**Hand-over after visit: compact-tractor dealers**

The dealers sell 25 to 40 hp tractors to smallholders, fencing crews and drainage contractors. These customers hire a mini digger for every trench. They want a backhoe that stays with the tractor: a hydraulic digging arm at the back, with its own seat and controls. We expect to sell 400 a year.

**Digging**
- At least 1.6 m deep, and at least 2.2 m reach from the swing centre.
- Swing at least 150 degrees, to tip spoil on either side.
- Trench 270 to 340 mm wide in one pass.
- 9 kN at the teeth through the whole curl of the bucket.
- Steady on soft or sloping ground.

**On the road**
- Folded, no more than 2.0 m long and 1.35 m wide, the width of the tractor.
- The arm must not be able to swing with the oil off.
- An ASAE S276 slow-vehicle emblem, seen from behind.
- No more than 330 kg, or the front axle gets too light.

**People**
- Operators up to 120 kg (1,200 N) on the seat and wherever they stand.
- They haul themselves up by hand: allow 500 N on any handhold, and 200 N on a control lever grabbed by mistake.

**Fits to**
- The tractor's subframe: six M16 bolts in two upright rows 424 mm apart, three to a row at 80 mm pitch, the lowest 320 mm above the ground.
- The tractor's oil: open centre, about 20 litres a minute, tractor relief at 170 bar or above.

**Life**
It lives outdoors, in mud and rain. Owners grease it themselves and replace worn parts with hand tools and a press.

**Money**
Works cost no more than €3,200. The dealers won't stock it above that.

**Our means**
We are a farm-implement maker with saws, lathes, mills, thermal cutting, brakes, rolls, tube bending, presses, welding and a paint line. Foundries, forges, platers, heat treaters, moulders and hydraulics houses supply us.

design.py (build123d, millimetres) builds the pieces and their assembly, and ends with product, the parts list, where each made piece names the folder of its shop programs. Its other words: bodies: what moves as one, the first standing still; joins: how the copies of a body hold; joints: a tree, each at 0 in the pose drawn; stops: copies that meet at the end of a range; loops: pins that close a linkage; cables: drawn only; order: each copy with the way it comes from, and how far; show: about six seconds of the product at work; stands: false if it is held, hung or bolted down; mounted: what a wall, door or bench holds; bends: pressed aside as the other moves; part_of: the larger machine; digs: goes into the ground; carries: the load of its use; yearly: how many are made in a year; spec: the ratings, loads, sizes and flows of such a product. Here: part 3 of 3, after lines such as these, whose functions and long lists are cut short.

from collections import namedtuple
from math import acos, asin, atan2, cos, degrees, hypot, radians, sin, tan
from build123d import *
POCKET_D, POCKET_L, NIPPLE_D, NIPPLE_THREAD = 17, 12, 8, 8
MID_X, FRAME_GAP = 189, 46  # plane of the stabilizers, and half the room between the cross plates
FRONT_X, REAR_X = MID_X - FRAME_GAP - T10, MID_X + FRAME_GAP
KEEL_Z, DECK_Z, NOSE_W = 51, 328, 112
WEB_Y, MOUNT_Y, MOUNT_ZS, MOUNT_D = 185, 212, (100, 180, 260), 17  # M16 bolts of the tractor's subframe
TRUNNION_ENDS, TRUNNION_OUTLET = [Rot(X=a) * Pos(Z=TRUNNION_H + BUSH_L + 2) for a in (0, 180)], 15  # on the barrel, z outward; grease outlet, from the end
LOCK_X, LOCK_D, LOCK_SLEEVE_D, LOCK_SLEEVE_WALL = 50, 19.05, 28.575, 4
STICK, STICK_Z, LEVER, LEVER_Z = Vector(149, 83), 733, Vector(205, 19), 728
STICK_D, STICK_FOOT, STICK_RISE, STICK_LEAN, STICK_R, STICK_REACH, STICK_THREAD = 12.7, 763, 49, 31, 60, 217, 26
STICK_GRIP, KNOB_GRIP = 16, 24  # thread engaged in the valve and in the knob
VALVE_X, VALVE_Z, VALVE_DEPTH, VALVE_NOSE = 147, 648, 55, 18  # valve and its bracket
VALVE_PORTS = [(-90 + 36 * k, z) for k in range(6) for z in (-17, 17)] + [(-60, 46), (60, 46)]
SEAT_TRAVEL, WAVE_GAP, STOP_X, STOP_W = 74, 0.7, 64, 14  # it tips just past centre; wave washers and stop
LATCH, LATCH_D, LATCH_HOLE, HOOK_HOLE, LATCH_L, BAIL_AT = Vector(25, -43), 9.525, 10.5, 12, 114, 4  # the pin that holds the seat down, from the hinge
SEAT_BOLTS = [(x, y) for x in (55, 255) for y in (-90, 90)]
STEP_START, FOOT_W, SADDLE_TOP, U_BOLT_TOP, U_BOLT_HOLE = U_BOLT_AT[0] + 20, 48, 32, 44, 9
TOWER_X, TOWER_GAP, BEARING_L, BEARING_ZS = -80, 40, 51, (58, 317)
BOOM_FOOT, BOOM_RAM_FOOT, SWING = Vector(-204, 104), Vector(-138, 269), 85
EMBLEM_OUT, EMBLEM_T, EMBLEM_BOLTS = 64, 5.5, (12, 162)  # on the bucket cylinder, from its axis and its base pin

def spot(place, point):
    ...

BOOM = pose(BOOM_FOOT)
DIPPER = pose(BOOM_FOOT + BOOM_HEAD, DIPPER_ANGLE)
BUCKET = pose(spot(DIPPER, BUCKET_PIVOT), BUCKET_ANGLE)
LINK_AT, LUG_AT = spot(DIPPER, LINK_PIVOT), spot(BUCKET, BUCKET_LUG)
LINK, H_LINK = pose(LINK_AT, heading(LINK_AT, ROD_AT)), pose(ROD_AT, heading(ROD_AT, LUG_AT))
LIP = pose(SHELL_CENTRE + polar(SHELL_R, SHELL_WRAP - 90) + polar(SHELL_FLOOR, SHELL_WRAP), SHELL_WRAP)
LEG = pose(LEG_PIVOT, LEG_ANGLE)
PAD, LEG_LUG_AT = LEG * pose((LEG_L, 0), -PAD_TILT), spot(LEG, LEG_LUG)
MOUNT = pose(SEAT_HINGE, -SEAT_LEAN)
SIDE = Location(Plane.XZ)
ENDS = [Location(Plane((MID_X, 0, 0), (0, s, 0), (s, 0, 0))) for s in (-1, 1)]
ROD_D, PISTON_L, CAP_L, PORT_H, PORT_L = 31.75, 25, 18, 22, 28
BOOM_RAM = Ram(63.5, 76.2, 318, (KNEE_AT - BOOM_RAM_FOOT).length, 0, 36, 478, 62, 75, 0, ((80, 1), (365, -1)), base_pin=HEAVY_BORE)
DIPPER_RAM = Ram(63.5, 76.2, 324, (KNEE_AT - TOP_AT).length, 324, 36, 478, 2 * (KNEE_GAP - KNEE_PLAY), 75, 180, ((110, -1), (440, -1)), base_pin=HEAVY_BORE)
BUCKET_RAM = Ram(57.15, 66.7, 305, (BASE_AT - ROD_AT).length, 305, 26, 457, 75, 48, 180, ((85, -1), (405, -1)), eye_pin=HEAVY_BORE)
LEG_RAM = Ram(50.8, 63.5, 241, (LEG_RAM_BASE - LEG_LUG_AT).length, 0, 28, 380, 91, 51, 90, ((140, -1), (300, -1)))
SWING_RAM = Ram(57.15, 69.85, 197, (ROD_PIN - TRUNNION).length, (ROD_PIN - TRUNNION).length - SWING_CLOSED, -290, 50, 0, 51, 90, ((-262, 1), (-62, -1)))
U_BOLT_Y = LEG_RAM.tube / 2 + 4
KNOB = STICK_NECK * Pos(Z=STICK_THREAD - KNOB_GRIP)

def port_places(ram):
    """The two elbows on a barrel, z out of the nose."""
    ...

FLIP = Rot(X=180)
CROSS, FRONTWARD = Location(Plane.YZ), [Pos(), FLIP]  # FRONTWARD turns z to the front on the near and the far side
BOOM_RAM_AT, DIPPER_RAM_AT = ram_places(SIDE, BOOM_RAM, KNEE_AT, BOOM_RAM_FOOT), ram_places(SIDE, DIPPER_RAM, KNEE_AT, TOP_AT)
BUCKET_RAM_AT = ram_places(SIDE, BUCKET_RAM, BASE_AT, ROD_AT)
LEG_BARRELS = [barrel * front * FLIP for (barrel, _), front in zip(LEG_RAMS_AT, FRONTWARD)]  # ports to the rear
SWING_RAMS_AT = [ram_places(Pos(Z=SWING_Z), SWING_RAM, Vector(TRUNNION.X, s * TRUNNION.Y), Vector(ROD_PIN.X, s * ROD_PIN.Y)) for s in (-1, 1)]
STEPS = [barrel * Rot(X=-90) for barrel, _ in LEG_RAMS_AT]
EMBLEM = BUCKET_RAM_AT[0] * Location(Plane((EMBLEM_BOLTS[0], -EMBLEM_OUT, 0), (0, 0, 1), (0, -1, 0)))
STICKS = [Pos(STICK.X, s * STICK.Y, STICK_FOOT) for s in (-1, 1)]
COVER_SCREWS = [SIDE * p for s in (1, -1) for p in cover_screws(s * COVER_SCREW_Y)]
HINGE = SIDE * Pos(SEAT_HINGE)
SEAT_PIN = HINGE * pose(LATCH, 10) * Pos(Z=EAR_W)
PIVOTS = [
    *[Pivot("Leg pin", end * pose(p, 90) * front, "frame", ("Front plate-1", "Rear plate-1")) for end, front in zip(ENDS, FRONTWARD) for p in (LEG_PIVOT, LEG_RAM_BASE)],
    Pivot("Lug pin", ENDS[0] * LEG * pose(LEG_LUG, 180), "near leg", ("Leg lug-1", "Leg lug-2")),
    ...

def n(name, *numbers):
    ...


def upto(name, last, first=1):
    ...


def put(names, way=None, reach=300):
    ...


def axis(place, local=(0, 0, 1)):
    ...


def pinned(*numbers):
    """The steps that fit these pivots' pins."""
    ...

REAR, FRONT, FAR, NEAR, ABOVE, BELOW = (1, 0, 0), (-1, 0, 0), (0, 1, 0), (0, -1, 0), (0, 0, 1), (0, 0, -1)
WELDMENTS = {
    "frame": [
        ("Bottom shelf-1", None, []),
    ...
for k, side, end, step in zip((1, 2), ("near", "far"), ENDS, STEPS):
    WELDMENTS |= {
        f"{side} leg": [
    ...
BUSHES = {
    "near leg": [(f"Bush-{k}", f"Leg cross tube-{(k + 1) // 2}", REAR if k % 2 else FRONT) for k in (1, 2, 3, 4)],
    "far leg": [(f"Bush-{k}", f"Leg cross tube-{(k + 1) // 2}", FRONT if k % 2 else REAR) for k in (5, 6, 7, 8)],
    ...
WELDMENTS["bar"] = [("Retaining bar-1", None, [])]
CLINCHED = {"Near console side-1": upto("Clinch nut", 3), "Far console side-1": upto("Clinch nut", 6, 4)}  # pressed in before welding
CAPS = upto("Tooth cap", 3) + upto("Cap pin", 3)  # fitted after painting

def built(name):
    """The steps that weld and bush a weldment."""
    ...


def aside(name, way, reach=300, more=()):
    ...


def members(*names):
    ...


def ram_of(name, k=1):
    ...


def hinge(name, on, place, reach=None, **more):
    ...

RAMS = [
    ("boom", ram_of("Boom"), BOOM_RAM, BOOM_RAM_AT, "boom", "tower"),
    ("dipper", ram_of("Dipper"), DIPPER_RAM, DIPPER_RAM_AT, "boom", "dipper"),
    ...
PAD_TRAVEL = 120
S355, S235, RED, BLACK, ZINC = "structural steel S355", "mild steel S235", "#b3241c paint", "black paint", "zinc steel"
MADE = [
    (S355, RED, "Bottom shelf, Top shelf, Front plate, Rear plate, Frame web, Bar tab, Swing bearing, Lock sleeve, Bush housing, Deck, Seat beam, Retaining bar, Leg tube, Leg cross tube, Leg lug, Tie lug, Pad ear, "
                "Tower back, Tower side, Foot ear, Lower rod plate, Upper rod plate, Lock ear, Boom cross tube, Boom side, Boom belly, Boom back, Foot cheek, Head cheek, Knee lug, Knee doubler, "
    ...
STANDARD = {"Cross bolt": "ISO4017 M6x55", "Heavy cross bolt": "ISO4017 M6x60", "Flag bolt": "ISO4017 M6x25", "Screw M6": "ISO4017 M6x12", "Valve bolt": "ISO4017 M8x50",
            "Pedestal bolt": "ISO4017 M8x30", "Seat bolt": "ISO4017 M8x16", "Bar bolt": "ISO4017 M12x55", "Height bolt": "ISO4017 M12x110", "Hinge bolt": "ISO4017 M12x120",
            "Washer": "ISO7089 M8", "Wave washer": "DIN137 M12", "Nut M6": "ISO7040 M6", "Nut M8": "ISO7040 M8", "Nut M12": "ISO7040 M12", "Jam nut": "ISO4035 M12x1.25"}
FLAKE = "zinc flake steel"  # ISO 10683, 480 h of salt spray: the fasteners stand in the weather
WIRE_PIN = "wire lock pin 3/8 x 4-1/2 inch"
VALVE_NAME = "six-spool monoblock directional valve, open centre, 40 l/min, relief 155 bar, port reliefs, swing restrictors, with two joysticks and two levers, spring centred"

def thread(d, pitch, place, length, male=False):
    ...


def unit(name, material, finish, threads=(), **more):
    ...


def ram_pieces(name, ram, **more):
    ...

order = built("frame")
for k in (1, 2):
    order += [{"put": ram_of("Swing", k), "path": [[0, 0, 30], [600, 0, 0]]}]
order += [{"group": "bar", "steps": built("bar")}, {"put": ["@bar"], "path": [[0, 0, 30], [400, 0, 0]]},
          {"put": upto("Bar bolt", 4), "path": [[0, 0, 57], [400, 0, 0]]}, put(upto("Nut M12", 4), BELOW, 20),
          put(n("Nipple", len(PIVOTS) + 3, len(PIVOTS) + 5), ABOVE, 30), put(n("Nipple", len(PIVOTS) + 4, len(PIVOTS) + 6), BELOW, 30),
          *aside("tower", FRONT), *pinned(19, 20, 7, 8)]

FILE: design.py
for k, side, end, step in zip((1, 2), ("near", "far"), ENDS, STEPS):
    outward = axis(end, REAR)
    order += [{"group": f"{side} step", "steps": built(f"{side} step")},
              {"group": f"{side} cylinder", "steps": [put(ram_of("Stabilizer", k)), put(f"@{side} step", axis(step), 100), put(n("U-bolt", 2 * k - 1, 2 * k), axis(step, BELOW), 100),
                                                      put(upto("Nut M8", 4 * k, 4 * k - 3), axis(step), 14)]},
              put(f"@{side} cylinder", outward), *pinned(2 * k), *aside(f"{side} leg", outward), *pinned(2 * k - 1, 4 + k),
              *aside(f"{side} pad", outward), *aside(f"{side} foot pin", FRONT, 150),
              put([f"Flag bolt-{k}", f"Nipple-{len(PIVOTS) + k}"], FRONT, 30), put(f"Nut M6-{len(PIVOTS) + k}", REAR, 15)]

order += [put(ram_of("Boom"), axis(BOOM_RAM_AT[0], FRONT)), *pinned(9), *aside("boom", FRONT, 400), *pinned(17),
          *aside("dipper", FRONT, 400), *pinned(18), put(ram_of("Dipper"), axis(DIPPER_RAM_AT[0], NEAR), 120), *pinned(16, 10),
          *aside("bucket", BELOW, 400, [put(CAPS[:3], axis(SIDE * BUCKET * LIP, REAR), 60), put(CAPS[3:], NEAR, 60)]), *pinned(12), *aside("H link", BELOW), *pinned(13), put(ram_of("Bucket"), FRONT), *pinned(11),
          *aside("near link", NEAR), *aside("far link", FAR), *pinned(14, 15),
          put("Emblem-1", axis(EMBLEM), 50), put(n("Screw M6", 11, 12), axis(EMBLEM), 30)]

valve = [put(["Valve body-1", *n("Joystick fulcrum", 1, 2), *n("Joystick head", 1, 2), *n("Stabilizer lever", 1, 2)])]
for k in (1, 2):  # the bent levers are screwed in on the bench, where they can turn right round
    valve += [{"group": f"joystick {k}", "steps": [put(f"Joystick lever-{k}"), put(f"Jam nut-{k}", BELOW, 40), put(f"Knob-{k}", axis(KNOB), 40)]}, put(f"@joystick {k}", ABOVE, 60)]
order += [{"group": "valve", "steps": valve}, {"put": ["@valve"], "path": [[8, 0, 0], [0, 0, 10], [300, 0, 0]]}, put(upto("Valve bolt", 4), REAR, 200),
          {"put": ["Valve cover-1"], "path": [[0, 0, 80], [28, 0, 0], list(axis(KNOB, (0, 0, 280)))]},
          *[put(n(name, k, k + 3), axis(p), 30) for k, p in enumerate(COVER_SCREWS[:3], 1) for name in ("Lock washer", "Screw M6")],
          *aside("pedestal", ABOVE, 100), put(upto("Pedestal bolt", 4), ABOVE, 35), put(upto("Nut M8", 12, 9), BELOW, 20), *aside("mount", axis(SIDE * MOUNT, FAR), 200),
          put(n("Height bolt", 1, 2), NEAR, 120), put(n("Nut M12", 5, 6), FAR, 30),
          *aside("seat", ABOVE, 200, [put("Seat-1", ABOVE, 50), put(upto("Washer", 4), BELOW, 20), put(upto("Seat bolt", 4), BELOW, 30),
                                      put("Document tube-1", BELOW, 50), put(upto("Screw M6", 10, 7), BELOW, 30)]),
          put(n("Wave washer", 1, 2), FRONT, 40), put("Hinge bolt-1", NEAR, 130), put("Nut M12-7", FAR, 30),
          put("Seat pin-1", NEAR, 120), put("Seat pin bail-1", BELOW, 100), put("Lock pin-1", ABOVE, 120)]

bodies = {"frame": ["Bottom shelf-1"], "lock pin": ["Lock pin-1"], "seat pin": ["Seat pin-1"], "seat bail": ["Seat pin bail-1"],
          **{name: members(name) for name in ("tower", "boom", "dipper", "bucket", "H link", "near leg", "far leg")},
          "side links": members("near link", "far link", "side links"),
          "seat": members("seat") + ["Seat-1", "Document tube-1", *upto("Washer", 4), *upto("Seat bolt", 4), *upto("Screw M6", 10, 7)]}
joints = [
    {"name": "lock pin", "type": "slide", "on": "frame", "moves": "lock pin", "at": [LOCK_X, 0, DECK_Z], "axis": ABOVE, "range": [0, 120], "loose": True},
    hinge("tower", "frame", Pos(Z=BEARING_ZS[0]), [-SWING, SWING], after={"lock pin": 120}),
    hinge("boom", "tower", SIDE * BOOM),
    hinge("dipper", "boom", SIDE * DIPPER),
    hinge("side links", "dipper", SIDE * LINK),
    hinge("bucket", "dipper", SIDE * BUCKET),
    hinge("H link", "side links", SIDE * H_LINK),
    {"name": "seat pin", "type": "slide", "on": "frame", "moves": "seat pin", "at": SEAT_PIN.position, "axis": NEAR, "range": [0, 120], "comes_out": True, "after": {"seat bail": -90}},
    hinge("seat bail", "seat pin", SEAT_PIN * Pos(Z=BAIL_AT) * CROSS, [-90, 0], holds_by=["Seat pin bail-1", "Seat pin-1"]),
    hinge("seat", "frame", HINGE, [0, SEAT_TRAVEL], holds_by=["Wave washer-1", "Seat ear-1"], after={"seat pin": 120}),  # the friction holds it tipped; lower down it sinks onto the horns
]
loops = [{"between": ["H link", "bucket"], "at": (SIDE * Pos(LUG_AT)).position, "axis": FAR}]
stops = [{"joint": "tower", "at": SWING, "between": ram_of("Swing", 1)}, {"joint": "tower", "at": -SWING, "between": ram_of("Swing", 2)},
         {"joint": "seat", "at": 0, "between": ["Seat plate-1", "Seat mount-1"]}, {"joint": "seat", "at": SEAT_TRAVEL, "between": ["Seat hook-1", "Seat stop-1"]}]
for k, side, end, stick in zip((1, 2), ("near", "far"), ENDS, STICKS):
    bodies |= {f"{side} pad": members(f"{side} pad", f"{side} foot pin") + [f"Flag bolt-{k}", f"Nipple-{len(PIVOTS) + k}", f"Nut M6-{len(PIVOTS) + k}"],
               f"{side} joystick": [f"{name}-{k}" for name in ("Joystick head", "Joystick lever", "Jam nut", "Knob")],
               f"{side} fulcrum": [f"Joystick fulcrum-{k}"], f"{side} lever": [f"Stabilizer lever-{k}"]}
    joints += [hinge(f"{side} leg", "frame", end * LEG),
               hinge(f"{side} pad", f"{side} leg", end * PAD, [0, PAD_TRAVEL], holds_by="load"),  # it swings freely, and the ground sets it
               # The valve's own springs centre its levers; their links to the spools are left out
               hinge(f"{side} lever", "frame", Pos(LEVER.X, LEVER.Y * (2 * k - 3), LEVER_Z) * SIDE, [-8, 8], holds_by="hand"),
               hinge(f"{side} fulcrum", "frame", stick * Pos(Z=STICK_Z - STICK_FOOT) * CROSS, [-10, 10], holds_by="hand"),
               hinge(f"{side} joystick", f"{side} fulcrum", stick * Pos(Z=STICK_Z - STICK_FOOT) * SIDE, [-10, 10], holds_by="hand")]
    stops += [{"joint": f"{side} pad", "at": 0, "between": [f"Pad-{k}", f"Leg tube-{k}"]}]
# Each rod is driven by oil, and held by the oil that its closed spool traps
# Boom and bucket have their whole range once the dipper is out.
for name, (barrel, rod), ram, (base, eye), on, moved in RAMS:
    bodies |= {f"{name} barrel": [barrel], f"{name} rod": [rod]}
    joints += [hinge(f"{name} barrel", on, base),
               {"name": f"{name} rod", "type": "slide", "on": f"{name} barrel", "moves": f"{name} rod", "at": base.position, "axis": axis(base, REAR), "range": [-ram.drawn, ram.stroke - ram.drawn],
                "holds_by": [barrel, rod], **({"after": {"dipper rod": -250}} if name in ("boom", "bucket") else {})}]
    loops += [{"between": [f"{name} rod", moved], "at": eye.position, "axis": axis(eye)}]
bodies["bucket barrel"] += ["Emblem-1", *n("Screw M6", 11, 12)]
bodies["bucket"] += CAPS
for k, side in ((1, "near"), (2, "far")):
    bodies[f"{side} leg barrel"] += members(f"{side} step") + n("U-bolt", 2 * k - 1, 2 * k) + upto("Nut M8", 4 * k, 4 * k - 3)
    bodies[f"{side} swing barrel"] += n("Nipple", len(PIVOTS) + 2 * k + 1, len(PIVOTS) + 2 * k + 2)


# Hoses in abrasion sleeves, from the valve, down through the top shelf, to each cylinder's two ports
# Their fittings, their ties and the slack for each joint's travel are left out
def hose(port, row, place, *stations):
    y, z = VALVE_PORTS[port]
    start = Vector(VALVE_X + VALVE_DEPTH + VALVE_NOSE, y, VALVE_Z + z)
    down = [("frame", start, REAR), ("frame", (255 + z / 2, y, 560), BELOW), ("frame", (160 + 14 * row, 14 * place - 35, DECK_Z), BELOW)]
    return {"d": 13, "finish": "black rubber", "through": down + list(stations)}


def via(body, place, point, way):
    return body, spot(place, point), axis(place, way)


def into(name, ram, barrel, k):
    return via(f"{name} barrel", barrel * port_places(ram)[k], (0, 0, PORT_L), BELOW)


def to_boom(k):
    """The k-th of six hoses: through the swing axis and the tower, then close over the boom's foot pin, so that its length changes little."""
    y, z = 14 * (k // 2 - 1), 218 + 14 * (k % 2)
    return [("frame", (FRONT_X, y, z), FRONT), ("tower", (TOWER_X + 15, y, z), FRONT), via("boom", SIDE * BOOM, (25, 45, 32 - 13 * k), FRONT)]


def round_the_ram(k):
    """Up the boom's back, and round the far side of its cylinder."""
    return [*to_boom(k), via("boom", SIDE * BOOM, (-10, 270, 32 - 13 * k), FAR), via("boom barrel", BOOM_RAM_AT[0], (220 + 25 * k, 0, -47), (-0.7, 0.7, 0))]


hoses = [hose(2, 0, 5, *round_the_ram(5), into("boom", BOOM_RAM, BOOM_RAM_AT[0], 1)), hose(3, 0, 4, *round_the_ram(4), into("boom", BOOM_RAM, BOOM_RAM_AT[0], 0))]
for k in (0, 1):
    y, side, s = 20 + 13 * k, ("near", "far")[k], 2 * k - 1
    over_knee = [*[via("boom barrel", BOOM_RAM_AT[0], (x, 46, -y), FRONT) for x in (190, 60)], via("dipper barrel", DIPPER_RAM_AT[0], (40, -52, -y), REAR)]
    in_boom = [via("boom", SIDE * BOOM, (*p, 16 * s), way) for p, way in (((-70, 260), FAR), ((-110, 620), (-0.4, 1, 0)), ((-360, 990), (-0.6, 0.8, 0)))]
    in_head = [via("dipper", SIDE * DIPPER, (*p, 20 * s), way) for p, way in (((-40, -50), FRONT), ((-149, -4), FRONT))]
    hoses += [hose(8 + k, 0, 3 - k, *round_the_ram(3 - k), *over_knee, *[via("dipper barrel", DIPPER_RAM_AT[0], (250, -42, -22), REAR)] * k, into("dipper", DIPPER_RAM, DIPPER_RAM_AT[0], k)),
              hose(10 + k, 0, 1 - k, *to_boom(1 - k), *in_boom, *in_head,
                   *[via("bucket barrel", BUCKET_RAM_AT[0], (x, -44, 22), REAR) for x in (50, 250)] * k, into("bucket", BUCKET_RAM, BUCKET_RAM_AT[0], k))]
    for end in (0, 1):
        beside_leg = [("frame", (205 + 14 * end, s * 300, 245 + 25 * end), (0, s, 0.3))] + [("frame", (222, s * 328, 335), ABOVE), via(f"{side} leg barrel", LEG_BARRELS[k], (205, 0, 50), REAR)] * end
        hoses += [hose(4 + 2 * k + end, 1, 5 * k - s * end, ("frame", (MID_X, s * WEB_Y, 245 + 25 * end), (0, s, 0)), *beside_leg, into(f"{side} leg", LEG_RAM, LEG_BARRELS[k], end)),
                  hose(k ^ end, 2, 5 * k - s * end, ("frame", (REAR_X + 20, s * (35 - 14 * end), 262), REAR),
                       *[("frame", (345, s * 60, 225), BELOW)] * end, into(f"{side} swing", SWING_RAM, SWING_RAMS_AT[k][0], end))]
    hoses += [hose(12 + k, 2, 2 + k, ("frame", (REAR_X + 20, 7 * s, 262), REAR), ("frame", (480, 10 * s, 250), REAR))]  # supply and return; they run on to the tractor's couplers

product = {
    "name": "Tractor-mounted backhoe",
    "yearly": 400,
    "pieces": {
        **{name: {"folder": name.lower().replace(" ", "_"), "material": material, "finish": finish} for material, finish, names in MADE for name in names.split(", ")},
        **{name: {"bought": size, "finish": FLAKE} for name, size in STANDARD.items()},
        "Clinch nut": {"bought": "CLINCH M6"},
        "Lock washer": unit("spring lock washer M6, DIN 127 B, 6.1 x 11.8 x 1.6", "spring steel", FLAKE, grams=0.9),
        **ram_pieces("Boom", BOOM_RAM), **ram_pieces("Dipper", DIPPER_RAM), **ram_pieces("Stabilizer", LEG_RAM), **ram_pieces("Swing", SWING_RAM, threads=[thread(NIPPLE_D, 1, end, NIPPLE_THREAD) for end in TRUNNION_ENDS]),
        **ram_pieces("Bucket", BUCKET_RAM, threads=[thread(6, 1, Pos(x, -EMBLEM_OUT) * Rot(X=90), 14) for x in EMBLEM_BOLTS]),
        "Valve body": unit(VALVE_NAME, "cast iron", BLACK, grams=9500),
        "Joystick head": unit(VALVE_NAME, "steel", "black rubber", [thread(12, 1.25, Pos(Z=STICK_FOOT + STICK_GRIP - STICK_Z), 18)], grams=250),
        "Joystick fulcrum": unit(VALVE_NAME, "steel", ZINC),
        "Stabilizer lever": unit(VALVE_NAME, "steel", "black plastic", grams=90),
        "Knob": unit("tapered lever knob 32 x 66, M12 x 1.25 insert", "bakelite", "black plastic", [thread(12, 1.25, FLIP, STICK_THREAD)]),
        "Seat": unit("high-back tractor pan seat, vinyl on a steel pan, four M8 nuts", "steel", "#202020 plastic", [thread(8, 1.25, Pos(p) * FLIP, 14) for p in SEAT_BOLTS], grams=6500),
        "Document tube": unit("manual canister 3-1/2 inch with screw cap", "HDPE", "black plastic", grams=350),
        "Emblem": unit("slow-moving-vehicle emblem, ASAE S276", "HDPE", "#f2600c plastic"),
        "Lock pin": unit("hitch pin 3/4 x 4-1/4 inch with bail, grade 5", "steel", ZINC),
        "Seat pin": unit(WIRE_PIN, "steel", ZINC),
        "Seat pin bail": unit(WIRE_PIN, "spring steel", ZINC, flexible=True),
        "Tooth shank": unit("weld-on bucket tooth shank for a 1/2 inch lip, forged", "quenched boron steel", RED),
        "Tooth cap": unit("wear cap for the weld-on tooth shank, forged", "quenched boron steel", BLACK),
        "Cap pin": unit("slotted spring pin 8 x 45, ISO 8752", "spring steel", FLAKE),
        "U-bolt": unit("U-bolt M8 for 2-1/2 inch tube", "steel", ZINC, [thread(8, 1.25, Pos(0, s * U_BOLT_Y, U_BOLT_TOP), 25, True) for s in (-1, 1)]),
        "Bush": unit("wrapped bronze bush 25 x 28 x 25, ISO 3547", "phosphor bronze", "bronze"),
        "Link bush": unit("wrapped bronze bush 30 x 34 x 25, ISO 3547", "phosphor bronze", "bronze"),
        "Heavy bush": unit("wrapped bronze bush 30 x 34 x 40, ISO 3547", "phosphor bronze", "bronze"),
        "Nipple": unit("grease nipple M8x1, DIN 71412 A, straight", ZINC, ZINC, [thread(NIPPLE_D, 1, Pos(), 5.5, True)], grams=4.4),
    },
    "bodies": bodies,
    "joins": [[c, other, "weld"] for rows in WELDMENTS.values() for c, _, others in rows for other in others]
    + [[c, seat, "press"] for rows in BUSHES.values() for c, seat, _ in rows] + [[c, side, "press"] for side, nuts in CLINCHED.items() for c in nuts]
    + [[f"Cap pin-{k}", f"{c}-{k}", "press"] for k in (1, 2, 3) for c in ("Tooth shank", "Tooth cap")],
    "joints": joints,
    "loops": loops,
    "stops": stops,
    "bends": [["Seat pin bail-1", "Seat pin-1"]],
    "cables": hoses,
    "order": order,
    "show": [
        {"move": {"lock pin": 120, "near lever": 8, "far lever": 8, "near leg rod": 205, "far leg rod": 205, "near pad": 29, "far pad": 29}, "seconds": 1.2},
        {"move": {"near lever": 0, "far lever": 0, "boom rod": 150, "dipper rod": -280, "bucket rod": -240, "near joystick": 8, "far joystick": 8}, "seconds": 1.4},
        {"move": {"boom rod": 215, "dipper rod": -160, "bucket rod": -20, "far joystick": -8}, "seconds": 1.4},
        {"move": {"boom rod": 70, "tower": 50, "near joystick": -8, "near fulcrum": 8, "far joystick": 0}, "seconds": 1.2},
        {"move": {"dipper rod": -250, "bucket rod": -280, "near joystick": 0, "near fulcrum": 0}, "seconds": 1},
    ],
    "carries": [{"on": ["Seat-1"], "newtons": 1200}],
    "spec": {
        "grams": 291000,
        # The rated 9 kN at the teeth holds through the digging half of the curl; the force peaks at 16 kN and falls to 3 kN with the bucket shut
        "work": [{"drive": "bucket rod", "by": "fluid", "out": "bucket", "travel": 170, "newtons": 3.5e6, "rated": 39700}],
        "loads": [{"on": "Tooth shank-2", "newtons": 16000, "way": axis(SIDE * BUCKET * LIP, FRONT)}, {"on": "Grab rail-1", "newtons": 500, "way": REAR},
                  {"on": "Deck-1", "newtons": 1200, "way": BELOW}, {"on": "Knob-1", "newtons": 200, "way": FRONT}],
    },
    "stands": False,
    "mounted": ["Rear plate-1"],  # by six M16 bolts, which come with the tractor's subframe
    "part_of": "compact tractor",
    "digs": members("bucket", "H link", "dipper", "boom", "near pad", "far pad") + CAPS,  # the arm goes down the trench, and the pads' cleats bite
}
